**Hand-over after customer visit: pressure gauge for compressed-air and water manifolds**

The customer builds distribution manifolds for workshops. Each outlet needs a dial pressure gauge, 0 to 6 bar, that screws into a port facing the reader. There is no electric supply, and nobody will change batteries.

**Use**
- Steady working pressure up to 4 bar. The relief valve holds any fault to 7 bar, and the gauge must still read correctly afterwards.
- Error no more than 0.15 bar (class 2.5). An operator a metre away must be able to set to a quarter of a bar.
- Indoors, dry, some dust, -20 to 60 °C. Most manifolds hang upright; some face upward.
- People lean on gauges: allow 100 N on the front or from the side.
- If a pressurised part bursts, nothing may fly at the reader.

**Fit**
- Port: 1/4 NPT female, ASME B1.20.1. Ports are 70 mm apart, and a gauge must screw in between two others already fitted.
- Fitters use a 14 mm open spanner, 6 mm thick.
- No more than 60 mm long from the front to the end of the thread.
- No more than 150 g, because the manifold is thin and gets knocked.

**Business**
- 200,000 a year, one size.
- Ex-works price aim: 6 euros. The customer's present gauge costs more, and that is why they are talking to us.

**Our side**
We are an ordinary instrument works: plastics moulding, die casting, painting and plating, presses, grinding, lathes and mills, gear cutting, cold heading, brazing and soldering. Suppliers cover glass, rubber, forgings, tube, wire, springs, electronics and standard fasteners.

**Design reasoning**

**What the brief comes down to**

The gauge must turn a few millimetres of elastic movement into a wide pointer sweep, with no power. I take 46° to the bar. An error of 0.15 bar is then 6.9° of pointer, and a quarter of a bar is 11.5°. The load cases are 4 bar in service, 6 bar at full scale, 7 bar in a fault, 100 N from a hand, and a burst. Positions below are from the spindle's axis and the inside of the case's back, z forward.

**Getting 270° from a stiff spring**

1. **A C-shaped Bourdon tube with a geared movement.** A flat oval tube opens under pressure, here by an estimated 2.4 % of its arc. A coiled tube driving the pointer directly would need 270 / 0.024 = 11,250° of coil, or 31 turns, which can't fit in 60 mm. One C of 230° with gears does.
2. **Tube of phosphor bronze, 10 x 2.2 mm, wall 0.25, bent to 21 mm radius.** Its tip should move about 2.9 mm at 6 bar. The estimated stress at 7.5 bar is 270 MPa, so the tube must be hard-drawn and stress relieved.
3. **A pinion of 10 teeth and a sector of a 100-tooth gear, module 0.3.** The sector turns 27° for 270° of pointer. On a 6 mm lever that takes 6 x 27 x π/180 = 2.8 mm, which suits the tube. The sector's tail is a U that can be squeezed or opened, and the link is bowed; both allow adjustment.
4. **A hairspring to take up play.** The link's two pivots have 0.04 mm each: 0.08 / 6 rad x 10 = 7.6° of pointer, more than the whole error allowed. A bronze spiral with 120° of preload holds the same flanks in touch. At about 0.009 N mm a radian it gives 0.019 N mm at zero.

**Screwing in between two neighbours**

5. **Stem on the gauge's axis.** A stem straight behind the tube's root would save a long drilling, but it would lie about 20 mm off centre. The 60 mm gauge would then sweep 100 mm while being screwed in, and the ports are 70 mm apart. On the axis it sweeps 60.
6. **The movement sits inside the C.** Its rearmost rivets are at z = 6.1. In front of the tube's end cap they would start at 13.1, and the gauge would grow from 53.2 to at least 60.2 mm.
7. **A 14 mm square, 10.5 long.** The case's back and its screws' heads take 3.1 mm of it, which leaves 7.4 mm of flat, or 6.1 at the chamfered corners.

**Keeping a hand's push out of the reading**

8. **One brass socket carries everything.** Movement, dial and case are each screwed to it. If the movement hung on the case, 0.1 mm of give would shift the pointer by up to 0.1 / 2.8 x 270 = 9.6°.
9. **Case of 0.7 mm steel, held by three M3 screws on both sides of the stem.** A 100 N push on the middle of the window puts 100 x 14 / 25.5 = 55 N on the upper screw and 23 N on each of the lower two.

**Pressure-tight, and safe if it isn't**

10. **Three soldered joints and no moving seal.** A 7 mm inlet narrows to 1.6 mm for its last millimetre, where it meets a 2.5 mm cross drilling, and that meets a 1.6 mm feed hole into the tube. Solder seals the tube in its pocket, the closed cap on the tube's end, and the plug in the cross drilling's mouth. Steady pressure alone would need no restrictor, but a burst does (see 11).
11. **A soft rubber plug with a slit membrane in the case's back.** By estimate it passes the air from a burst tube, fed through the 1.6 mm hole, at 0.07 bar in the case, and the window lets go at 0.13 bar. If the cross drilling's plug came out instead, with the inlet fully open to the 2.5 mm hole, that would be 0.07 x (2.5 / 1.6)⁴ = 0.4 bar, and the window would fly at the reader. So the inlet ends in a restrictor, a hole of the feed's 1.6 mm, which holds the case to 0.07 bar then too. It is drilled in the socket itself and can't come loose.

**Where price and mass decide**

12. **A snap-on polycarbonate window.** Glass with a steel bezel needs more pieces and weighs about 14 g more: 13 g for 2 mm glass and 7 g for the bezel, against 6 g. A 2.5 mm inlet would add 8 g, and a socket leg of full depth to its end 3 g. All three would take the gauge from about 130 to 155 g.
13. **A forged socket.** Cut from solid it would start as 39 x 16 x 42.5 mm of brass, 223 g, most of it chips.

**Zero and overload**

14. **One pin serves both ends.** The blade rests on it at zero, 6° above its free position. Under overpressure the blade comes round to the pin's back after 350°, at 6 + 80/46 = 7.7 bar. At 7 bar it is still 34° short.
15. **The hub wedges on a 1:16 taper.** It can be set at any angle and drawn off again. The 130 N push brings the spindle's shoulder down on the back plate and its end on the socket together.

**Making 200,000 a year**

- Socket, CW617N brass: hot forged on its side, then turned, milled, drilled and tapped. Needs 3° of draft and straight drillings.
- Tube: flat oval tube, rolled to a C. Needs a straight at each end for its joints.
- Plates, link and sector, C260 brass: blanked and pierced, with bearing holes reamed. The sector's teeth are hobbed.
- End cap, C260: blanked, drawn twice, pierced and reamed.
- Columns, rivets, stop pin, plug, hub, collet and spring stud, C260: cold headed. Those that fasten by staking need a tail or lip.
- Arbor and pinion, nickel silver: turned in one chucking; the pinion is then hobbed.
- Hairspring: flat bronze wire, coiled and heat set.
- Dial and pointer, 5052 aluminium: blanked and painted. The dial's marks are coined and inked; numerals are to be printed, and aren't in the model yet.
- Case, HC380LA steel: drawn in one stroke, trimmed, pierced, painted.
- Window: moulded, with a slide at each catch.
- Bought: four M1.6 x 4 and three M3 x 5 pan-head screws, and the rubber plug.

**Order of assembly**

1. Stake columns and spring stud in the back plate.
2. Stake the hairspring in its collet and press the collet on the pinion's spindle. Press the sector on its arbor and rivet the link to its tail.
3. Stand the spindle in the back plate, crimp the spring's end in the stud, wind it up and mesh the sector. The second column holds the sector 5° below zero. Stake the front plate on.
4. Solder socket, plug, tube and cap together in a jig; wash and leak test.
5. Slide the movement in, screw it down and rivet the link to the cap. Set the span against a master gauge while everything can be reached.
6. Fit the dial with its stop pin, then push on the pointer with its hub under a known pressure.
7. Pass the case over from behind, screw it on, and snap in plug and window.

**Check against the brief**

- Quarter of a bar readable at a metre: to be tested. It moves the pointer's tip 21.2 x 11.5 x π/180 = 4.3 mm, and the divisions are 0.2 bar.
- Error of 0.15 bar, also facing upward: to be tested. The pointer's tail balances most of its blade.
- 4 bar steady, 7 bar in a fault: to be tested for lasting shift.
- 70 mm between ports: met, 60 mm across.
- Length of 60 mm: met, 53.2 mm.
- 150 g: met by estimate, about 130 g; weigh the first samples.
- Port and spanner: port met, as the 15.5 mm stem holds the 10.2 mm of effective thread. The 6 mm spanner has at least 6.1 mm, but only at nominal sizes. The square needs a tolerance that never lets it exceed 14 mm, and the effect of the case's paint and the tolerances on that 0.1 mm must be worked out.
- 100 N: to be tested, from the front and from the side. From the front, the lens must not bow the 4.8 mm to the hub in its middle. From above or below I estimate a local peak of 320 MPa in the case's back, which is above the yield of DC01 and would leave a small lasting dent. The case is therefore of HC380LA, whose nominal yield of 380 MPa is 380 / 320 = 1.19 times that peak. It is no thicker, as the spanner has only 0.1 mm to spare. Still to be tested is whether this steel draws in one stroke, and withstands a push from left or right, where the socket backs it over only 16 mm instead of 39. The peak for that push, and for one on the window's edge, has to be calculated before release; if it exceeds 380 MPa, the socket's body must be made wider.
- Burst: to be tested on first samples, for a burst tube and for a lost plug. By estimate the case sees no more than 0.07 bar in either, and the window lets go at 0.13 bar.
- -20 to 60 °C: to be tested.
- Some dust: open. The catches' slots let it in, so they need a cover, unless a dust test shows that the movement stays free.
- 6 euros: not costed. The forging, the one-piece window and the stamped and headed movement serve it.
- 200,000 a year: the processes are chosen for it; output is to be tested in a pilot run.

Trade-offs I accept: pressures below 0.13 bar read as zero. Without liquid filling, and with a restrictor sized only for a burst, the gauge suits steady pressure only.

design.py (build123d, millimetres) builds the pieces and their assembly, and ends with product, the parts list, where each made piece names the folder of its shop programs. Its other words: bodies: what moves as one, the first standing still; joins: how the copies of a body hold; joints: a tree, each at 0 in the pose drawn; holds_by: the pair that keeps a setting, or hand, or load; flexible: thin and springy; stops: copies that meet at the end of a range; loops: pins that close a linkage; couples: gears, screws, belts and cables; springs: their two ends; order: each copy with the way it comes from, and how far; show: about six seconds of the product at work; stands: false if it is held, hung or bolted down; mounted: what a wall, door or bench holds; set: formed after fitting; flexes: a piece that bends as the hinge; yearly: how many are made in a year; spec: the ratings, loads, sizes and flows of such a product; tolerances: datums, sizes and fits that matter, by piece.

FILE: design.py
"""Dry Bourdon tube pressure gauge, 0 to 6 bar, with a 1/4 NPT stem at the centre of its back."""
from math import acos, atan2, cos, degrees, pi, radians, sin, sqrt, tan

from build123d import *


# The gauge's own frame: x right, y up, z toward the reader from the socket's seat; angles run anticlockwise from x.
PRESS, PLAY, SOLDER = 0.02, 0.04, 0.1  # interference, play of the pivots, solder gap a side
STAKE_H, PIN_D, PIN_HEAD = 0.4, 1, 1.6  # height of staked heads; tail of the rivets and the stop pin

# Case and window
CASE_D, CASE_T = 57, 0.7
CASE_H, CASE_R = 25.5, 2.5  # inside depth, bottom radius
SQUARE_PLAY, VENT_D, VENT_AT = 0.3, 10, (17, -8)  # if the tube bursts, a rubber plug in the back opens before the window lets go
VENT_FLANGE, VENT_BEAD, VENT_T = 12, 10.5, 1
VENT_SKIN, VENT_FLAPS, VENT_SLIT = 0.2, 6, 0.05  # the plug's membrane is slit into flaps, which lie shut against dust
WINDOW_D, LENS_D, WINDOW_R, SEAM_W = 60, 53.5, 1.5, 0.2
WINDOW_T, RIM_H, SKIRT = 1.5, 0.2, 4
WINDOW_PLAY, WINDOW_DRAFT, CORNER_R = 0.25, 1, 0.3
CATCH_ANGLE, CATCH_GAP = 30, 5.5
CATCH_W, CATCH_T, CATCH_ARM, CATCH_NOSE, SLOT_W, SLOT_H = 4.5, 1, 6, 1.9, 4.8, 2
BARB, BARB_SLOPE, BARB_PLAY = 0.6, 25, 0.15  # the barb's sloping back clears its slot's painted edge, so that the arm rests unbent
RIBS, RIB_D, RIB_L, RIB_GRIP = 6, 1, 2.8, 0.04  # crush ribs in the skirt grip the case, and its paint adds 0.03

# Dial: 46 degrees to the bar, of which the stop pin holds back the first 6
DIAL_D = 55
DIAL_T, DIAL_HOLE = 0.6, 4
ZERO, SWEEP, TICK_STEP, TICK_COUNT = 225, 270, 9.2, 30
TICK_OUT, TICK_IN, BLOCK_IN, TICK_W, BLOCK_W, BAND_L = 24, 21.7, 19.2, 0.35, 1.2, 4.6
TICK_DEPTH = 0.18  # the marks are coined, and hold their ink
SCREWS = [(-4.5, -14), (4.5, -14)]
STOP_R, STOP_D, STOP_COLLAR = 14, 1.4, 2.5
STOP_H, STOP_COLLAR_H = 4.3, 0.5

# Pointer and hub
BLADE_L, BLADE_ROOT, BLADE_TIP, EYE_D = 21.2, 2, 0.6, 5.7
TAIL_L, TAIL_R, TAIL_SIDE = 9.7, 1.1, [(-2, 1.3), (-5, 1.8), (-8.9, 3.6)]
HUB_D, SEAT_D = 4.6, 1
POINTER_T, POINTER_LIFT = 0.3, 2.5
SEAT_TAPER, SEAT_PRESS = 1 / 16, 0.002  # 130 N wedges the hub on its taper, at the angle that sets zero; it can be drawn off again
HUB_T, HUB_NECK, HUB_BEAD, HUB_NOSE, HUB_BACK = 0.8, 2.5, 3, 2, 1.6

# Socket
NPT_D, NPT_END_D, NPT_PITCH, NPT_TAPER = 13.72, 13.25, 25.4 / 18, 1 / 16  # 1/4 NPT to ASME B1.20.1
NPT_L, STEM_L, STEM_CHAMFER = 13.2, 15.5, 1.2
SQUARE, SQUARE_L, SQUARE_R, SQUARE_CHAMFER = 14, 10.5, 1, 30  # for a 14 mm spanner, above the heads of the case's screws
BODY_W, BODY_TOP, BODY_BOTTOM, BODY_R, FORGE_DRAFT = 16, 14.5, -24.5, 1.5, 3
PAD_Z, LEG_Y, LEG_Z = 6.5, -11.8, 16.5  # the movement's seat, and the leg that carries the dial
STEP_Y, STEP_Z = -17, 13.5  # below the dial's seat the leg is only as deep as the tube needs
INLET_D, CROSS_D, FEED_D, PASSAGE_Z = 7, 2.5, 1.6, 3.5  # drillings from the inlet to the tube
PLUG_D, PLUG_L = 3, 2  # shuts the mouth of the cross drilling
MOUNTS = [(-4.5, 5.5), (4.5, -5.5)]  # the movement's screws
CASE_SCREWS = [*SCREWS, (0, 11.5)]  # on both sides of the stem, so that a push on the window can't peel the back off
TAPS = {1.6: (0.35, 4.2, 5), 3: (0.5, 5.5, 7)}  # pitch, depth tapped, depth drilled
CLEAR = {1.6: 1.8, 3: 3.4}  # clearance holes

# Bourdon tube: at 6 bar it opens by about 2.4 % of its arc, which moves the tip 2.9 mm
TUBE_W, TUBE_T, TUBE_WALL, TUBE_Z, TUBE_END = 10, 2.2, 0.25, 7, 3  # flat oval with straight ends
ROOT_L, ROOT_PLAY = 4.5, 0.05  # the root stands in a deep, close pocket, which aims the tube
COIL_CENTRE, COIL_R, COIL_START, COIL_ARC = Vector(0, 2), 21, 250, 230
TIP_T, TIP_BEND, TIP_REACH = 0.4, 0.4, 4.2
TIP_LAP, TIP_R, TIP_FLANGE = 2.7, 0.8, 0.6  # the cap laps the tube all round; the tube's end seats in its bottom radius

# Movement
MODULE, PINION_TEETH, SECTOR_TEETH, SHIFT, BACKLASH = 0.3, 10, 100, 0.4, 0.1
ARBOR_ANGLE, COLUMNS = -25, [(-13.5, 0), (11.8, 0)]  # the second column stops the sector's spoke 5 degrees below zero, still in mesh
PLATE_T, PLATE_W, PLATE_GAP, EAR_W = 0.8, 5, 7, 4.6
COLUMN_D, TENON_D, TENON_HEAD = 2.5, 1.5, 2.2
PIVOT_D, SHAFT_D, SHAFT_CHAMFER, SHAKE = 1.3, 1.6, 0.15, 0.15
ARBOR_D, PINION_W, LEAD, LEAD_L = 2.5, 2, 0.1, 0.3  # a cone leads into each press fit
SECTOR_T, SECTOR_Z, FAN_MID, FAN_ARC, FAN_RIM = 0.8, 12.3, 163, 46, 3
SPOKE_W, BOSS_D, LEVER, LOOP_W = 2.4, 4.2, 6, 1.4
LINK_T, LINK_W, LINK_EYE, LINK_BOW = 0.5, 1.4, 3.4, 3
RIVET_HEAD, RIVET_HEAD_H, RIVET_L, RIVET_HOLE = 2.6, 0.5, 1, 1.6
HAIR_T, HAIR_W, HAIR_Z, HAIR_PITCH, HAIR_HALVES = 0.05, 1, 9.7, 0.5, 12
HAIR_WRAP, HAIR_PRELOAD, HAIR_TAIL = 240, 120, 1.5  # degrees round the collet and toward zero; the end beyond the stud's middle
STUD_AT, STUD_SLOT, STUD_JAW = (-9.5, 0), 0.4, 1.3  # the hairspring's stud; its slot's width before crimping, and depth
COLLET_D, COLLET_FLANGE, COLLET_LIP = 2.8, 3.1, 0.3


def polar(radius, angle):
    return Vector(radius, 0).rotate(Axis.Z, angle)


UP = (Align.CENTER, Align.CENTER, Align.MIN)
DRILL_POINT = 0.5 / tan(radians(70))  # of a 140 degree drill, in diameters

# Levels
STEM_END = -SQUARE_L - STEM_L
INLET_L = PASSAGE_Z - 3.25 - STEM_END  # stops 1 mm short of the cross drilling, which leaves room for the restrictor
BACK_Z = PAD_Z + PLATE_T
FRONT_Z = BACK_Z + PLATE_GAP
LINK_Z = SECTOR_Z + (SECTOR_T + RIVET_L) / 2
LUG_Z = LINK_Z + LINK_T + (RIVET_L - TIP_T) / 2
PINION_Z = SECTOR_Z + (SECTOR_T - PINION_W) / 2 - BACK_Z
COLLET_HEAD = BACK_Z + PINION_Z - HAIR_Z - HAIR_W
FACE_Z = LEG_Z + DIAL_T
POINTER_Z = FACE_Z + POINTER_LIFT
BARB_Z = -CATCH_ARM - (WINDOW_PLAY + BARB) * tan(radians(BARB_SLOPE))
SLOT_Z = CASE_H - CATCH_ARM - WINDOW_PLAY * tan(radians(BARB_SLOPE)) + BARB_PLAY - SLOT_H / 2
CATCH_R = CASE_D / 2 - CASE_T - WINDOW_PLAY
HUB_L = HUB_BACK + POINTER_T + HUB_T

# The tube's two ends, with x along the flow
COIL_END = COIL_START - COIL_ARC
ROOT = Location(COIL_CENTRE + polar(COIL_R, COIL_START) + polar(ROOT_L, COIL_START + 90), COIL_START - 90)
FREE_END = Location(COIL_CENTRE + polar(COIL_R, COIL_END) + polar(TUBE_END, COIL_END - 90), COIL_END - 90)
TIP_GAP = TIP_R - sqrt(TIP_R ** 2 - (TIP_R - SOLDER) ** 2)
FEED_L = -ROOT.position.X / cos(radians(COIL_START + 90))

# Gears and linkage. The tip swings about the centre of gravity of the tube's arc. Overpressure of 1.7 bar takes the pointer
# on to the back of the stop pin.
RATIO = SECTOR_TEETH / PINION_TEETH
PINION_D = MODULE * (PINION_TEETH + 2 + 2 * SHIFT)
FAN_R = MODULE * (SECTOR_TEETH + 2 - 2 * SHIFT) / 2
ARBOR = polar(MODULE * (PINION_TEETH + SECTOR_TEETH) / 2, ARBOR_ANGLE)
TIP_PIN, TAIL_PIN = (FREE_END * Pos(TIP_REACH, 0)).position, ARBOR + polar(LEVER, ARBOR_ANGLE)
LINK = TIP_PIN - TAIL_PIN
SWING_AT = COIL_CENTRE + polar(COIL_R * sin(radians(COIL_ARC / 2)) / radians(COIL_ARC / 2), COIL_START - COIL_ARC / 2)
BLADE_SLOPE = (BLADE_ROOT - BLADE_TIP) / 2 / (BLADE_L - BLADE_TIP / 2)
STOP_OFFSET = (BLADE_ROOT + STOP_D) / 2 - BLADE_SLOPE * STOP_R
STOP = Vector(STOP_R, STOP_OFFSET).rotate(Axis.Z, ZERO)
OVERRUN = 360 - 2 * degrees(atan2(STOP_OFFSET, STOP_R))

# Shafts: (diameter, length) from the rear pivot forward, and a cone's far diameter; z = 0 is the back plate's inner face.
SHAFT_START, JOURNAL, SHAFT, RIVET_D = SHAKE - PLATE_T, PIVOT_D - PLAY, SHAFT_D + PRESS, RIVET_HOLE - PLAY
PIVOT, TAPER_L = (JOURNAL, PLATE_T), (JOURNAL - SEAT_D - SEAT_PRESS) / SEAT_TAPER
ARBOR_STEPS = [PIVOT, (ARBOR_D, SECTOR_Z - BACK_Z - SHAKE), (SHAFT, FRONT_Z - SHAKE - LEAD_L - SECTOR_Z), (SHAFT, LEAD_L, SHAFT - LEAD), PIVOT]
SPINDLE_STEPS = [PIVOT, (SHAFT - LEAD, LEAD_L, SHAFT), (SHAFT, PINION_Z - SHAKE - LEAD_L), (PINION_D, PINION_W),
                 (SHAFT, PLATE_GAP - SHAKE - PINION_Z - PINION_W), (JOURNAL, POINTER_Z + POINTER_T + HUB_T - TAPER_L - FRONT_Z + SHAKE),
                 (JOURNAL, TAPER_L, SEAT_D + SEAT_PRESS)]

# Hairspring: (radius, angle) of the turn in the collet and of each half turn; a straight leg leads on through the stud.
HAIR_ARCS = [((COLLET_D + HAIR_T + k * HAIR_PITCH) / 2, 180 if k else HAIR_WRAP) for k in range(HAIR_HALVES + 1)]
HAIR_LEG = sqrt(STUD_AT[0] ** 2 - HAIR_ARCS[-1][0] ** 2)
HAIR_ANGLE = -degrees(atan2(HAIR_ARCS[-1][0], HAIR_LEG))

# Graduation: inner radius, outer radius, width and angles of each kind of mark. Whole bars have a block, and zero a band across it.
TICK_ANGLES = [ZERO - SWEEP + k * TICK_STEP for k in range(TICK_COUNT)]
MARKS = [(TICK_IN, TICK_OUT, TICK_W, [*TICK_ANGLES, ZERO]), (BLOCK_IN, TICK_IN, BLOCK_W, [*TICK_ANGLES[::5], ZERO]), (TICK_IN - BLOCK_W, TICK_IN, BAND_L, [ZERO])]


def swing(reading):
    """The degrees that the tip swings for so many degrees of the pointer."""
    arm, tail = TIP_PIN - SWING_AT, ARBOR + polar(LEVER, ARBOR_ANGLE + reading / RATIO) - SWING_AT
    return degrees(acos((arm.length ** 2 + tail.length ** 2 - LINK.length ** 2) / (2 * arm.length * tail.length))) - arm.get_angle(tail)


def half_section(steps, start):
    """(radius, z) round a stepped pin, from its steps."""
    points = [(0, start)]
    for d, length, *cone in steps:
        points += [(d / 2, start), ((cone[0] if cone else d) / 2, start + length)]
        start += length
    return list(dict.fromkeys([*points, (0, start)]))


def stepped(*steps, start=0, bore=0):
    with BuildPart() as pin:
        with BuildSketch(Plane.XZ):
            Polygon(half_section(steps, start), align=None)
        revolve(axis=Axis.Z)
        if bore:
            Hole(bore / 2)
    return pin.part


def drilling(d, depth):
    """What a twist drill takes out below z = 0."""
    with BuildPart() as part:
        with BuildSketch(Plane.XZ):
            Polygon((0, 0), (0, -depth - DRILL_POINT * d), (d / 2, -depth), (d / 2, 0), align=None)
        revolve(axis=Axis.Z)
    return part.part


def tapping(d):
    pitch, tapped, drilled = TAPS[d]
    return drilling(d - pitch, drilled) + stepped((d, tapped), start=-tapped)


def tooth_gap(teeth, shift, backlash):
    """The room between two involute teeth (20 degrees), about +x."""
    pitch_r, slope = MODULE * teeth / 2, radians(20)
    base, root, tip = pitch_r * cos(slope), pitch_r + MODULE * (shift - 1.25), pitch_r + MODULE * (shift + 1.1)
    half = (MODULE * (pi / 2 - 2 * shift * tan(slope)) + backlash) / 2 / pitch_r - tan(slope) + slope
    low = max(base, root)
    flank = [polar(r, degrees(half + tan(acos(base / r)) - acos(base / r))) for r in (low, (low + tip) / 2, tip)]
    with BuildSketch() as gap:
        with BuildLine():
            ThreePointArc(flank)
            Line(flank[-1], (tip, 0))
            Polyline((root, 0), *([flank[0] * (root / low)] if root < low else []), flank[0])
            mirror(about=Plane.XZ)
        make_face()
    return gap.sketch


def body_outline():
    """The forged body seen from the front; its ends have draft from the parting at x = 0."""
    x, lean = BODY_W / 2, BODY_W / 2 * tan(radians(FORGE_DRAFT))
    with BuildSketch() as outline:
        Polygon((0, BODY_BOTTOM), (x, BODY_BOTTOM + lean), (x, BODY_TOP - lean), (0, BODY_TOP), align=None)
        mirror(about=Plane.YZ)
        fillet([v for v in outline.vertices() if abs(v.X) > 1], BODY_R)
    return outline.sketch


def stem_profile():
    """(radius, z) of the turned stem, from its end to beyond the corners of the square."""
    land, corner = SQUARE / 2 + 0.3, BODY_W * 0.75
    return [(NPT_END_D / 2 - STEM_CHAMFER, STEM_END), ((NPT_END_D + STEM_CHAMFER * NPT_TAPER) / 2, STEM_END + STEM_CHAMFER),
            (NPT_D / 2, STEM_END + (NPT_D - NPT_END_D) / NPT_TAPER), (NPT_D / 2, -SQUARE_L), (land, -SQUARE_L),
            (corner, -SQUARE_L + (corner - land) * tan(radians(SQUARE_CHAMFER)))]


def make_socket():
    """The gauge's only frame: stem and square behind the case, and inside it a seat for the movement and a leg for tube and dial."""
    with BuildPart() as socket:
        with BuildSketch():
            RectangleRounded(SQUARE, SQUARE, SQUARE_R)
        extrude(amount=STEM_END)
        with BuildSketch(Plane.XZ):
            Polygon((0, STEM_END), *stem_profile(), (stem_profile()[-1][0], 0), (0, 0), align=None)
        revolve(axis=Axis.Z, mode=Mode.INTERSECT)
        extrude(body_outline(), PAD_Z, dir=(0, 0, 1))
        extrude(split(body_outline(), Plane.XZ.offset(-LEG_Y), mode=Mode.PRIVATE), STEP_Z, dir=(0, 0, 1))
        with Locations((0, (LEG_Y + STEP_Y) / 2)):
            Box(BODY_W, LEG_Y - STEP_Y, LEG_Z, align=UP)
        # The tube's pocket, and the drillings that lead to it; the inlet ends in a restrictor as wide as the feed, in case the plug is lost
        with BuildSketch(Plane(ROOT * Pos(0, 0, TUBE_Z) * Plane.YZ.location)):
            SlotOverall(TUBE_W + 2 * ROOT_PLAY, TUBE_T + 2 * ROOT_PLAY, rotation=90)
        extrude(amount=2 * ROOT_L, mode=Mode.SUBTRACT)
        with Locations(ROOT * Location((0, 0, PASSAGE_Z), (0, 90, 0))):
            add(drilling(FEED_D, FEED_L), mode=Mode.SUBTRACT)
        with Locations(Location((0, BODY_BOTTOM, PASSAGE_Z), (90, 0, 0))):
            add(drilling(CROSS_D, FEED_D - BODY_BOTTOM) + stepped((PLUG_D, PLUG_L), start=-PLUG_L), mode=Mode.SUBTRACT)
        with Locations(Location((0, 0, STEM_END), (180, 0, 0))):
            add(drilling(INLET_D, INLET_L) + drilling(FEED_D, PASSAGE_Z - STEM_END), mode=Mode.SUBTRACT)
        with Locations([(*at, LEG_Z) for at in SCREWS] + [(*at, PAD_Z) for at in MOUNTS]):
            add(tapping(1.6), mode=Mode.SUBTRACT)
        with Locations([Location(at, (180, 0, 0)) for at in CASE_SCREWS]):
            add(tapping(3), mode=Mode.SUBTRACT)
    return socket.part


def make_plug():
    with BuildPart() as plug:
        Cylinder((PLUG_D - SOLDER) / 2, PLUG_L, align=UP)
        fillet(plug.edges().filter_by(GeomType.CIRCLE), 0.3)
    return plug.part


def make_bourdon_tube():
    """Its root lies at the origin, heading along x."""
    with BuildPart() as tube:
        with BuildLine() as path:
            Line((0, 0), (ROOT_L, 0))
            coil = JernArc((ROOT_L, 0), (1, 0), COIL_R, -COIL_ARC)
            PolarLine(coil @ 1, TUBE_END, -COIL_ARC)
        with BuildSketch(Plane.YZ):
            SlotOverall(TUBE_W, TUBE_T, rotation=90)
            offset(amount=-TUBE_WALL, mode=Mode.SUBTRACT)
        sweep(path=path.wire())
    return tube.part


def tip_form(skin, rim):
    """One face of the drawn cap, skin out from its inside, on a plate that reaches rim beyond the bore and ends at x = -TIP_LAP - TIP_T."""
    w, t = TUBE_W + 2 * SOLDER, TUBE_T + 2 * SOLDER
    with BuildPart() as form:
        with BuildSketch(Plane.YZ.offset(skin - TIP_LAP)):
            SlotOverall(w + 2 * skin, t + 2 * skin, rotation=90)
        extrude(amount=TIP_LAP + TIP_GAP)
        fillet(form.faces().sort_by(Axis.X)[-1].edges(), TIP_R + skin)
        mouth = form.faces().sort_by(Axis.X)[0].edges()
        with BuildSketch(Plane.YZ.offset(skin - TIP_LAP)):
            SlotOverall(w + 2 * rim, t + 2 * rim, rotation=90)
        extrude(amount=-skin - TIP_T)
        fillet([form.edges().sort_by_distance(edge @ 0.5)[0] for edge in mouth], TIP_BEND + TIP_T - skin)
    return form.part


def make_tip():
    """A closed cap over the tube's end (the origin); its flange runs on into a lug for the link."""
    rim, lug = TIP_T + TIP_FLANGE, LUG_Z - TUBE_Z
    foot, back = (TUBE_W - TUBE_T) / 2, TIP_T - TIP_LAP
    with BuildPart() as tip:
        add(tip_form(TIP_T, rim))
        with BuildSketch(Plane.XZ):
            with BuildLine():
                FilletPolyline((back, foot), (back, lug), (TIP_REACH, lug), radius=TIP_BEND)
                FilletPolyline((-TIP_LAP, foot), (-TIP_LAP, lug + TIP_T), (TIP_REACH, lug + TIP_T), radius=TIP_BEND + TIP_T)
                Line((-TIP_LAP, foot), (back, foot))
                Line((TIP_REACH, lug), (TIP_REACH, lug + TIP_T))
            make_face()
        extrude(amount=LINK_EYE / 2, both=True)
        add(tip_form(0, TUBE_W), mode=Mode.SUBTRACT)
        with Locations((TIP_REACH, 0, lug)):
            Cylinder(LINK_EYE / 2, TIP_T, align=UP)
            Hole(RIVET_HOLE / 2)
    return tip.part


def make_link():
    """Its bow is closed or opened to set its length to the tube's tip."""
    with BuildPart() as link:
        with BuildSketch() as outline:
            SlotArc(Edge.make_three_point_arc((0, 0), (LINK.length / 2, LINK_BOW), (LINK.length, 0)), LINK_W)
            with Locations((0, 0), (LINK.length, 0)):
                Circle(LINK_EYE / 2)
            fillet([v for v in outline.vertices() if abs(v.Y) > 0.1], 0.5)
        extrude(amount=LINK_T)
        with Locations((0, 0), (LINK.length, 0)):
            Hole(PIN_D / 2)
    return link.part


def make_link_rivet():
    """The shoulder is the pivot; the tail is staked over the link, which lies on z = 0."""
    return stepped((RIVET_HEAD, RIVET_HEAD_H), (RIVET_D, RIVET_L), (PIN_D, LINK_T), (PIN_HEAD, STAKE_H), start=-RIVET_HEAD_H - RIVET_L)


def make_plate(ears):
    with BuildPart() as plate:
        with BuildSketch() as outline:
            SlotArc(Edge.make_line(*COLUMNS), PLATE_W)
            SlotArc(Edge.make_line(COLUMNS[1], ARBOR), PLATE_W)
            if ears:
                SlotArc(Edge.make_line(*MOUNTS), EAR_W)
            notches = [v for v in outline.vertices() if abs(abs(v.Y) - PLATE_W / 2) < 0.01 and COLUMNS[0][0] + 1 < v.X < COLUMNS[1][0] - 1]
            fillet(notches, 0.6)
        extrude(amount=PLATE_T)
        with Locations((0, 0), ARBOR):
            Hole(PIVOT_D / 2)
        with Locations(COLUMNS):
            Hole(TENON_D / 2)
        if ears:
            with Locations(MOUNTS):
                Hole(CLEAR[1.6] / 2)
            with Locations(STUD_AT):
                Hole(TENON_D / 2)
    return plate.part


def make_back_plate():
    return make_plate(ears=True)


def make_front_plate():
    return make_plate(ears=False)


def make_column():
    end = [(TENON_D, PLATE_T), (TENON_HEAD, STAKE_H)]
    return stepped(*end[::-1], (COLUMN_D, PLATE_GAP), *end, start=-PLATE_T - STAKE_H)

def make_spring_stud():
    """Staked in the back plate. The hairspring's end lies along x on the floor of its slot, whose jaws are crimped shut."""
    floor, crimp = HAIR_Z - BACK_Z, (STUD_SLOT - HAIR_T) / 2
    with BuildPart() as stud:
        add(stepped((TENON_HEAD, STAKE_H), (TENON_D, PLATE_T), (COLUMN_D, floor), start=-PLATE_T - STAKE_H))
        with BuildSketch(Plane.XY.offset(floor)):
            with Locations((0, -crimp)):
                Circle(COLUMN_D / 2)
            split(bisect_by=Plane.ZX.offset(HAIR_T / 2))
            mirror(about=Plane.XZ)
        extrude(amount=STUD_JAW, dir=(0, 0, 1))
    return stud.part

def sector_blank():
    """A rim, still without its teeth, on a spoke, and a U-shaped tail that is squeezed or opened to set the span."""
    with BuildSketch() as blank:
        Circle(FAN_R)
        Circle(FAN_R - FAN_RIM, mode=Mode.SUBTRACT)
        Polygon((0, 0), *[polar(2 * FAN_R, FAN_MID + side * FAN_ARC / 2) for side in (-1, 1)], align=None, mode=Mode.INTERSECT)
        Rectangle(FAN_R - 1, SPOKE_W, rotation=FAN_MID, align=(Align.MIN, Align.CENTER))
        SlotArc(Edge.make_three_point_arc((0, 0), (LEVER / 2, -LEVER / 2), (LEVER, 0)), LOOP_W)
        with Locations((0, 0), (LEVER, 0)):
            Circle(BOSS_D / 2)
        fillet([v for v in blank.vertices() if abs(v.Y) > 0.01], 0.5)
        Circle(SHAFT_D / 2, mode=Mode.SUBTRACT)
        with Locations((LEVER, 0)):
            Circle(RIVET_HOLE / 2, mode=Mode.SUBTRACT)
    return blank.sketch


def make_sector():
    with BuildPart() as sector:
        with BuildSketch():
            add(sector_blank())
            with PolarLocations(0, SECTOR_TEETH, start_angle=180 / SECTOR_TEETH):
                add(tooth_gap(SECTOR_TEETH, -SHIFT, BACKLASH), mode=Mode.SUBTRACT)
        extrude(amount=SECTOR_T)
    return sector.part


def make_shaft(steps):
    with BuildPart() as shaft:
        add(stepped(*steps, start=SHAFT_START))
        rims = shaft.edges().filter_by(GeomType.CIRCLE).sort_by(Axis.Z)
        chamfer([rims[0], rims[-1]], SHAFT_CHAMFER)
    return shaft.part


def make_arbor():
    return make_shaft(ARBOR_STEPS)


def make_pinion():
    with BuildPart() as pinion:
        add(make_shaft(SPINDLE_STEPS))
        with BuildSketch(Plane.XY.offset(PINION_Z)):
            with PolarLocations(0, PINION_TEETH, start_angle=180 / PINION_TEETH):
                add(tooth_gap(PINION_TEETH, SHIFT, 0))
        extrude(amount=PINION_W, mode=Mode.SUBTRACT)
    return pinion.part


def make_collet():
    """The lip is staked down on the hairspring's inner turn, which lies on z = 0; the head is pressed home against the pinion."""
    return stepped((COLLET_FLANGE, COLLET_LIP), (COLLET_D, HAIR_W), (COLLET_FLANGE, COLLET_HEAD), start=-COLLET_LIP, bore=SHAFT_D)


def hair_path():
    with BuildLine() as path:
        at, way = polar(HAIR_ARCS[0][0], HAIR_WRAP - 90), polar(1, HAIR_WRAP - 180)
        for radius, angle in HAIR_ARCS:
            arc = JernArc(at, way, radius, -angle)
            at, way = arc @ 1, arc % 1
        Line(at, at + way * (HAIR_LEG + HAIR_TAIL))
    return path.wire()


def make_hairspring():
    """Staked in the collet and crimped in the stud; it urges the pointer toward zero and so takes up all play."""
    path = hair_path()
    with BuildPart() as spring:
        with BuildSketch(Plane(path @ 0, x_dir=(0, 0, 1), z_dir=path % 0)):
            Rectangle(HAIR_W, HAIR_T, align=(Align.MIN, Align.CENTER))
        sweep(path=path)
    return spring.part


def mark(inner, outer, width):
    """A mark along x: one V-groove, or for a bold one several that run into each other."""
    flanks = 2 * int(width / TICK_W)
    floor = [(width * (k / flanks - 0.5), -TICK_DEPTH if k % 2 else -TICK_DEPTH / 5) for k in range(1, flanks)]
    with BuildPart() as cut:
        with BuildSketch(Plane.YZ.offset(inner)):
            Polygon((-width / 2, 0), *floor, (width / 2, 0), align=None)
        extrude(amount=outer - inner)
    return cut.part


def graduation():
    with BuildPart() as marks:
        for *sizes, angles in MARKS:
            with Locations([Location((0, 0, DIAL_T), angle) for angle in angles]):
                add(mark(*sizes))
    return marks.part


def make_dial():
    with BuildPart() as dial:
        Cylinder(DIAL_D / 2, DIAL_T, align=UP)
        Hole(DIAL_HOLE / 2)
        with Locations(SCREWS):
            Hole(CLEAR[1.6] / 2)
        with Locations(STOP):
            Hole(PIN_D / 2)
        add(graduation(), mode=Mode.SUBTRACT)
    return dial.part


def make_stop_pin():
    with BuildPart() as pin:
        add(stepped((PIN_HEAD, STAKE_H), (PIN_D, DIAL_T), (STOP_COLLAR, STOP_COLLAR_H), (STOP_D, STOP_H - STOP_COLLAR_H), start=-DIAL_T - STAKE_H))
        fillet(pin.edges().sort_by(Axis.Z)[-1], 0.3)
    return pin.part


def make_pointer():
    """It points along x; the flared tail balances the blade."""
    tip = BLADE_L - BLADE_TIP / 2
    with BuildPart() as pointer:
        with BuildSketch() as outline:
            with BuildLine():
                Polyline(TAIL_SIDE[0], (0, BLADE_ROOT / 2), (tip, BLADE_TIP / 2))
                side = ThreePointArc(TAIL_SIDE)
                mirror(about=Plane.XZ)
                ThreePointArc((tip, BLADE_TIP / 2), (BLADE_L, 0), (tip, -BLADE_TIP / 2))
                ThreePointArc(side @ 1, (-TAIL_L, 0), (TAIL_SIDE[-1][0], -TAIL_SIDE[-1][1]))
            make_face()
            fillet(outline.vertices().group_by(Axis.X)[0], TAIL_R)
            Circle(EYE_D / 2)
            fillet([v for v in outline.vertices() if abs(v.X) < EYE_D / 2 and abs(v.Y) > 0.1], POINTER_T)
            Circle(HUB_NECK / 2, mode=Mode.SUBTRACT)
        extrude(amount=POINTER_T, dir=(0, 0, 1))
    return pointer.part


def hub_bore():
    return stepped((SEAT_D + HUB_L * SEAT_TAPER, HUB_L, SEAT_D), start=-HUB_BACK)


def make_hub():
    """The bead is staked up behind the pointer, which lies on z = 0."""
    with BuildPart() as hub:
        add(stepped((HUB_NOSE, HUB_BACK - STAKE_H), (HUB_BEAD, STAKE_H), (HUB_NECK, POINTER_T), (HUB_D, HUB_T), start=-HUB_BACK))
        fillet(hub.edges().sort_by(Axis.Z)[-1], 0.2)
        add(hub_bore(), mode=Mode.SUBTRACT)
    return hub.part


def cup(d, bottom, radius):
    with BuildPart() as solid:
        with Locations((0, 0, bottom)):
            Cylinder(d / 2, CASE_H - bottom, align=UP)
        fillet(solid.edges().sort_by(Axis.Z)[0], radius)
    return solid.part


def make_case():
    with BuildPart() as case:
        add(cup(CASE_D, -CASE_T, CASE_R + CASE_T))
        add(cup(CASE_D - 2 * CASE_T, 0, CASE_R), mode=Mode.SUBTRACT)
        with BuildSketch():
            RectangleRounded(SQUARE + 2 * SQUARE_PLAY, SQUARE + 2 * SQUARE_PLAY, SQUARE_R)
            with Locations(VENT_AT):
                Circle(VENT_D / 2)
            with Locations(CASE_SCREWS):
                Circle(CLEAR[3] / 2)
        extrude(amount=-CASE_T, mode=Mode.SUBTRACT)
        with BuildSketch(Plane.YZ.rotated((0, 0, CATCH_ANGLE))):
            with Locations((0, SLOT_Z)):
                RectangleRounded(SLOT_W, SLOT_H, 0.3)
        extrude(amount=CASE_D, both=True, mode=Mode.SUBTRACT)
    return case.part


def make_blow_out_plug():
    """Its flange lies on the case's back, and its bead inside on z = 0."""
    with BuildPart() as plug:
        add(stepped((VENT_FLANGE, VENT_T), (VENT_D, CASE_T), (VENT_BEAD, VENT_T, VENT_D - VENT_T), start=-CASE_T - VENT_T))
        fillet(plug.edges().sort_by(Axis.Z)[0], VENT_T / 2)
        with Locations((0, 0, VENT_SKIN - CASE_T - VENT_T)):
            Cylinder(VENT_D / 2 - VENT_T, CASE_T + 2 * VENT_T, align=UP, mode=Mode.SUBTRACT)
        with BuildSketch():
            with PolarLocations(0, VENT_FLAPS):
                Rectangle(VENT_D / 2 - VENT_T - VENT_SLIT, VENT_SLIT, align=(Align.MIN, Align.CENTER))
        extrude(amount=-CASE_T - VENT_T, mode=Mode.SUBTRACT)
    return plug.part


def make_window():
    """It lies on the case's rim with z = 0. The skirt has a gap at each catch, along x; the catches are released through the case's slots."""
    lean, inner, outer = tan(radians(WINDOW_DRAFT)), CASE_D / 2 + WINDOW_PLAY, WINDOW_D / 2
    top, end, barb = WINDOW_T + RIM_H, -CATCH_ARM - CATCH_NOSE, CATCH_R + WINDOW_PLAY + BARB
    with BuildPart() as catches:
        with BuildSketch(Plane.XZ) as section:
            Polygon((CATCH_R - CATCH_T + end * lean, 0), (CATCH_R - CATCH_T, end), (CATCH_R, end),
                    (barb, BARB_Z - 0.2), (barb, BARB_Z), (CATCH_R, -CATCH_ARM), (CATCH_R, 0), align=None)
            roots = [v.center() for v in section.vertices().group_by(Axis.Y)[-1]]
            with Locations((CATCH_R, 0)):
                Rectangle(4 * CATCH_T, WINDOW_T, align=(Align.CENTER, Align.MIN))
            fillet([section.vertices().sort_by_distance(root)[0] for root in roots], CORNER_R)
        revolve(axis=Axis.Z)
        with BuildSketch(Plane.YZ):
            Trapezoid(CATCH_W, -end, 90 - WINDOW_DRAFT, rotation=180, align=(Align.CENTER, Align.MIN))
        extrude(amount=outer, both=True, mode=Mode.INTERSECT)
    with BuildPart() as window:
        with BuildSketch(Plane.XZ) as section:
            Polygon((0, 0), (inner, 0), (inner + SKIRT * lean, -SKIRT), (outer, -SKIRT), (outer - (SKIRT + top) * lean, top),
                    (LENS_D / 2 + RIM_H, top), (LENS_D / 2, WINDOW_T), (0, WINDOW_T), align=None)
            fillet(section.vertices().sort_by_distance((outer, top))[0], WINDOW_R)
            fillet(section.vertices().sort_by_distance((inner, 0))[0], CORNER_R)
        revolve(axis=Axis.Z)
        Box(2 * WINDOW_D, CATCH_GAP, SKIRT, align=(Align.CENTER, Align.CENTER, Align.MAX), mode=Mode.SUBTRACT)
        add(catches.part)
        with PolarLocations(CASE_D / 2 - RIB_GRIP + RIB_D / 2, RIBS, start_angle=90):
            add(stepped((RIB_D / 5, SKIRT - RIB_L, RIB_D), (RIB_D, RIB_L), start=-SKIRT))
        with Locations((0, 0, top)):
            Box(SEAM_W, WINDOW_D, RIM_H, mode=Mode.SUBTRACT)  # a fine seam crosses the rim midway between the catches
    return window.part


def make_screw(d, length, head_d, head_h):
    """ISO 7045 pan head with a cross recess."""
    with BuildPart() as screw:
        with BuildSketch(Plane.XZ):
            with BuildLine():
                Polyline((head_d / 3.2, head_h), (0, head_h), (0, -length), (0.38 * d, -length), (d / 2, 0.12 * d - length), (d / 2, 0), (head_d / 2, 0), (head_d / 2, 0.45 * head_h))
                RadiusArc((head_d / 3.2, head_h), (head_d / 2, 0.45 * head_h), 0.8 * head_h)
            make_face()
        revolve(axis=Axis.Z)
        with BuildPart(mode=Mode.SUBTRACT):
            with Locations((0, 0, 0.3 * head_h)):
                Cone(0.1 * head_d, 0.34 * head_d, 0.7 * head_h, align=UP)
            with BuildSketch():
                for angle in (45, -45):
                    Rectangle(head_d, 0.2 * head_d, rotation=angle)
            extrude(amount=head_h, mode=Mode.INTERSECT)
    return screw.part


GAUGE = Location((0, 0, WINDOW_D / 2), (90, 0, 0))


def place(at=(0, 0), z=0, angle=0):
    return GAUGE * Location(Vector(at) + Vector(0, 0, z), angle)


def point(at=(0, 0), z=0):
    return list(place(at, z).position)


if __name__ == "__main__":
    column, rivet = make_column(), make_link_rivet()
    small_screw, case_screw = make_screw(1.6, 4, 3.2, 1.3), make_screw(3, 5, 5.6, 2.4)
    assembly = Compound(children=[
        place() * make_socket(),  # Socket-1
        place((0, BODY_BOTTOM), PASSAGE_Z) * Rot(-90, 0, 0) * make_plug(),  # Plug-1
        place(z=TUBE_Z) * ROOT * make_bourdon_tube(),  # Bourdon tube-1
        place(z=TUBE_Z) * FREE_END * make_tip(),  # Tip-1
        place(TAIL_PIN, LINK_Z, degrees(atan2(LINK.Y, LINK.X))) * make_link(),  # Link-1
        place(TAIL_PIN, LINK_Z) * rivet,  # Link rivet-1
        place(TIP_PIN, LINK_Z + LINK_T) * Rot(180, 0, 0) * rivet,  # Link rivet-2
        place(z=PAD_Z) * make_back_plate(),  # Back plate-1
        place(z=FRONT_Z) * make_front_plate(),  # Front plate-1
        *[place(at, BACK_Z) * column for at in COLUMNS],  # Column
        place(ARBOR, SECTOR_Z, ARBOR_ANGLE) * make_sector(),  # Sector-1
        place(ARBOR, BACK_Z) * make_arbor(),  # Arbor-1
        place(z=BACK_Z, angle=ARBOR_ANGLE + 180 / PINION_TEETH) * make_pinion(),  # Pinion-1
        place(z=HAIR_Z) * make_collet(),  # Collet-1
        place(z=HAIR_Z, angle=HAIR_ANGLE) * make_hairspring(),  # Hairspring-1
        place(STUD_AT, BACK_Z, HAIR_ANGLE) * make_spring_stud(),  # Spring stud-1
        *[place(at, BACK_Z) * small_screw for at in MOUNTS],  # Movement screw, thread lock
        place(z=LEG_Z) * make_dial(),  # Dial-1
        place(STOP, FACE_Z) * make_stop_pin(),  # Stop pin-1
        *[place(at, FACE_Z) * small_screw for at in SCREWS],  # Dial screw, thread lock
        place(z=POINTER_Z, angle=ZERO) * make_pointer(),  # Pointer-1
        place(z=POINTER_Z) * make_hub(),  # Hub-1
        place() * make_case(),  # Case-1
        *[place(at, -CASE_T) * Rot(180, 0, 0) * case_screw for at in CASE_SCREWS],  # Case screw, thread lock
        place(VENT_AT) * make_blow_out_plug(),  # Blow-out plug-1
        place(z=CASE_H, angle=CATCH_ANGLE) * make_window(),  # Window-1
    ])

FRONT, BEHIND = [0, -1, 0], [0, 1, 0]
ALONG_ROOT, ALONG_END = [list((GAUGE * end).x_axis.direction) for end in (ROOT, FREE_END)]

product = {
    "name": "Bourdon tube pressure gauge, 0 to 6 bar",
    "yearly": 200000,
    "pieces": {
        "Socket": {"folder": "socket", "material": "brass CW617N", "finish": "brass"},
        "Plug": {"folder": "plug", "material": "brass C260", "finish": "brass"},
        "Bourdon tube": {"folder": "bourdon_tube", "material": "phosphor bronze", "finish": "bronze", "flexible": True},
        "Tip": {"folder": "tip", "material": "brass C260", "finish": "brass"},
        "Link": {"folder": "link", "material": "brass C260", "finish": "brass"},
        "Link rivet": {"folder": "link_rivet", "material": "brass C260", "finish": "brass", "set": True},
        "Back plate": {"folder": "back_plate", "material": "brass C260", "finish": "brass"},
        "Front plate": {"folder": "front_plate", "material": "brass C260", "finish": "brass"},
        "Column": {"folder": "column", "material": "brass C260", "finish": "brass", "set": True},
        "Sector": {"folder": "sector", "material": "brass C260", "finish": "brass"},
        "Arbor": {"folder": "arbor", "material": "nickel silver", "finish": "nickel silver"},
        "Pinion": {"folder": "pinion", "material": "nickel silver", "finish": "nickel silver"},
        "Collet": {"folder": "collet", "material": "brass C260", "finish": "brass", "set": True},
        "Hairspring": {"folder": "hairspring", "material": "phosphor bronze", "finish": "bronze", "flexible": True},
        "Spring stud": {"folder": "spring_stud", "material": "brass C260", "finish": "brass", "set": True},
        "Dial": {"folder": "dial", "material": "aluminium 5052-H32", "finish": "white paint"},
        "Stop pin": {"folder": "stop_pin", "material": "brass C260", "finish": "nickel", "set": True},
        "Pointer": {"folder": "pointer", "material": "aluminium 5052-H32", "finish": "black paint"},
        "Hub": {"folder": "hub", "material": "brass C260", "finish": "nickel", "set": True},
        "Case": {"folder": "case", "material": "steel HC380LA", "finish": "black paint"},
        "Window": {"folder": "window", "material": "PC", "finish": "clear"},
        "Dial screw, thread lock": {"bought": "ISO7045 M1.6x4", "finish": "zinc steel"},
        "Movement screw, thread lock": {"bought": "ISO7045 M1.6x4", "finish": "zinc steel"},
        "Case screw, thread lock": {"bought": "ISO7045 M3x5", "finish": "zinc steel"},
        "Blow-out plug": {"bought": "soft rubber blow-out plug with a star-slit membrane, for a 10 mm hole", "material": "rubber NBR", "finish": "black rubber", "grams": 0.15},
    },
    "bodies": {
        "frame": ["Socket-1"],
        "tip": ["Tip-1"],
        "link": ["Link-1", "Link rivet-1", "Link rivet-2"],
        "sector": ["Sector-1", "Arbor-1"],
        "pointer": ["Pinion-1", "Collet-1", "Hairspring-1", "Hub-1", "Pointer-1"],
    },
    "joins": [
        ["Plug-1", "Socket-1", "solder"], ["Bourdon tube-1", "Socket-1", "solder"], ["Tip-1", "Bourdon tube-1", "solder"],  # soft solder, which isn't drawn in its gaps
        *[[f"Column-{k}", f"{side} plate-1", "stake"] for k in (1, 2) for side in ("Back", "Front")],
        *[[f"Link rivet-{k}", "Link-1", "stake"] for k in (1, 2)],
        ["Sector-1", "Arbor-1", "press"], ["Collet-1", "Pinion-1", "press"], ["Hub-1", "Pinion-1", "press"],  # the hub's is a taper
        ["Collet-1", "Hairspring-1", "stake"], ["Spring stud-1", "Back plate-1", "stake"],  # the spring's crimp in the stud ties two bodies, and stands under springs
        ["Hub-1", "Pointer-1", "stake"], ["Stop pin-1", "Dial-1", "stake"], ["Window-1", "Case-1", "snap"], ["Blow-out plug-1", "Case-1", "snap"],
    ],
    "joints": [
        # The tube uncurls along its whole arc; this hinge, which has no pin, gives its tip the same path
        {"name": "pressure", "type": "hinge", "on": "frame", "moves": "tip", "at": point(SWING_AT, TUBE_Z), "axis": FRONT, "range": [0, swing(OVERRUN)],
         "flexes": "Bourdon tube-1", "holds_by": "load"},
        {"name": "link", "type": "hinge", "on": "tip", "moves": "link", "at": point(TIP_PIN, LINK_Z), "axis": FRONT},
        {"name": "sector", "type": "hinge", "on": "frame", "moves": "sector", "at": point(ARBOR, SECTOR_Z), "axis": FRONT},
        {"name": "pointer", "type": "hinge", "on": "frame", "moves": "pointer", "at": point(z=SECTOR_Z), "axis": BEHIND, "range": [0, OVERRUN], "holds_by": "load"},
    ],
    "loops": [{"between": ["link", "sector"], "at": point(TAIL_PIN, LINK_Z), "axis": FRONT}],
    "couples": [{"follows": "pointer", "drive": "sector", "ratio": RATIO, "between": ["Pinion-1", "Sector-1"]}],
    "stops": [{"joint": "pointer", "at": at, "between": ["Pointer-1", "Stop pin-1"]} for at in (0, OVERRUN)],
    "springs": [{"copy": "Hairspring-1", "from": ["frame", point(STUD_AT, HAIR_Z + HAIR_W / 2)],
                 "to": ["pointer", point(polar(HAIR_ARCS[0][0], 90), HAIR_Z + HAIR_W / 2)]}],

    "order": [
        {"group": "spindle", "steps": [{"put": ["Collet-1"]}, {"put": ["Hairspring-1"], "from": BEHIND, "travel": 3}, {"put": ["Pinion-1"], "from": FRONT, "travel": 8}]},
        {"group": "lever", "steps": [
            {"put": ["Arbor-1"]}, {"put": ["Sector-1"], "from": FRONT, "travel": 4},
            {"put": ["Link-1"], "from": FRONT, "travel": 3}, {"put": ["Link rivet-1"], "from": BEHIND, "travel": 4}]},
        {"group": "movement", "steps": [
            {"put": ["Back plate-1"]}, {"put": ["Column-1", "Column-2", "Spring stud-1"], "from": FRONT, "travel": 4},
            {"put": ["@spindle"], "from": FRONT, "travel": 12},  # the hairspring's end drops into the stud's slot and is crimped
            {"put": ["@lever"], "from": FRONT, "travel": 15},  # meshed with the hairspring wound up, which then holds the sector against Column-2
            {"put": ["Front plate-1"], "from": FRONT, "travel": 8}]},
        {"group": "face", "steps": [{"put": ["Dial-1"]}, {"put": ["Stop pin-1"], "from": FRONT, "travel": 3}]},
        {"group": "hand", "steps": [{"put": ["Hub-1"]}, {"put": ["Pointer-1"], "from": BEHIND, "travel": 4}]},
        {"put": ["Socket-1"]},
        {"put": ["Plug-1"], "from": [0, 0, -1], "travel": 5},
        # Tube and tip are soldered in a jig that holds the socket by its square and seat, and the tip's eye on a pin, within 0.1
        {"put": ["Bourdon tube-1"], "from": ALONG_ROOT, "travel": 8},
        {"put": ["Tip-1"], "from": ALONG_END, "travel": 5},
        {"put": ["@movement"], "path": [[0, 0, -3.6], [0, -15, 0]]},  # the link slides in behind the tip's lug
        {"put": [f"Movement screw, thread lock-{k}" for k in (1, 2)], "from": FRONT, "travel": 20},
        {"put": ["Link rivet-2"], "from": FRONT, "travel": 5},
        # Link and sector's tail are set against a master gauge now; the hand goes on under pressure, not at the stop pin
        {"put": ["@face"], "from": FRONT, "travel": 12},
        {"put": [f"Dial screw, thread lock-{k}" for k in (1, 2)], "from": FRONT, "travel": 12},
        {"put": ["@hand"], "from": FRONT, "travel": 10},
        {"put": ["Case-1"], "from": BEHIND, "travel": 55},
        {"put": [f"Case screw, thread lock-{k}" for k in (1, 2, 3)], "from": BEHIND, "travel": 10},
        {"put": ["Blow-out plug-1"], "from": BEHIND, "travel": 4},
        {"put": ["Window-1"], "from": FRONT, "travel": 10},
    ],
    "show": [{"move": {"pressure": swing(SWEEP / 2)}, "seconds": 1.5}, {"move": {"pressure": swing(SWEEP)}, "seconds": 2}, {"move": {"pressure": 0}, "seconds": 2.5}],
    "tolerances": {  # the straight press fits are held to grade 6, which leaves them 0.011 to 0.023 tight
        "Arbor": {"features": [{"at": [SHAFT / 2, 0, SECTOR_Z + SECTOR_T / 2 - BACK_Z], "size": "js6"}]},
        # The two halves of the taper keep the pointer's height within 0.4
        "Pinion": {"features": [{"at": [SHAFT / 2, 0, HAIR_Z - BACK_Z], "size": "js6"},
                                {"at": [(SEAT_D + (POINTER_T + HUB_T) * SEAT_TAPER) / 2, 0, POINTER_Z - BACK_Z], "size": [-0.01, 0.01]}]},
        "Hub": {"features": [{"at": [(SEAT_D + (POINTER_T + HUB_T) * SEAT_TAPER) / 2, 0, 0], "size": [-0.015, 0.015]}]},
        "Link rivet": {"features": [{"at": [RIVET_D / 2, 0, -RIVET_L / 2], "size": "h10"}]},
        **{name: {"features": [{"at": [0, 0, SECTOR_T / 2], "d": SHAFT_D, "size": "H6"}]} for name in ("Sector", "Collet")},
    },
    "stands": False,
    "mounted": ["Socket-1"],
    "spec": {"size": [WINDOW_D, None, WINDOW_D], "grams": 130, "mates": [["Socket-1", "1/4 NPT"]], "celsius": [-20, 60],
             "work": [{"drive": "pressure", "by": "fluid", "out": "pointer", "travel": OVERRUN}],  # SWEEP at 6 bar, the rest under overpressure
             "loads": [{"in": "Bourdon tube-1", "bar": 6}, {"on": "Window-1", "newtons": 100, "way": BEHIND, "at": point(z=CASE_H + WINDOW_T)},
                       *[{"on": "Case-1", "newtons": 100, "way": [0, 0, -side], "at": point((0, side * CASE_D / 2), FACE_Z)} for side in (1, -1)]],
             # Nothing flows out: "out" is the tube's sealed end, which the pressure must reach
             "flows": [{"of": "air", "bar": 6, "in": point(z=STEM_END + 1), "out": point((FREE_END * Pos(-2, 0)).position, TUBE_Z), "bore": 1.5}]},
}
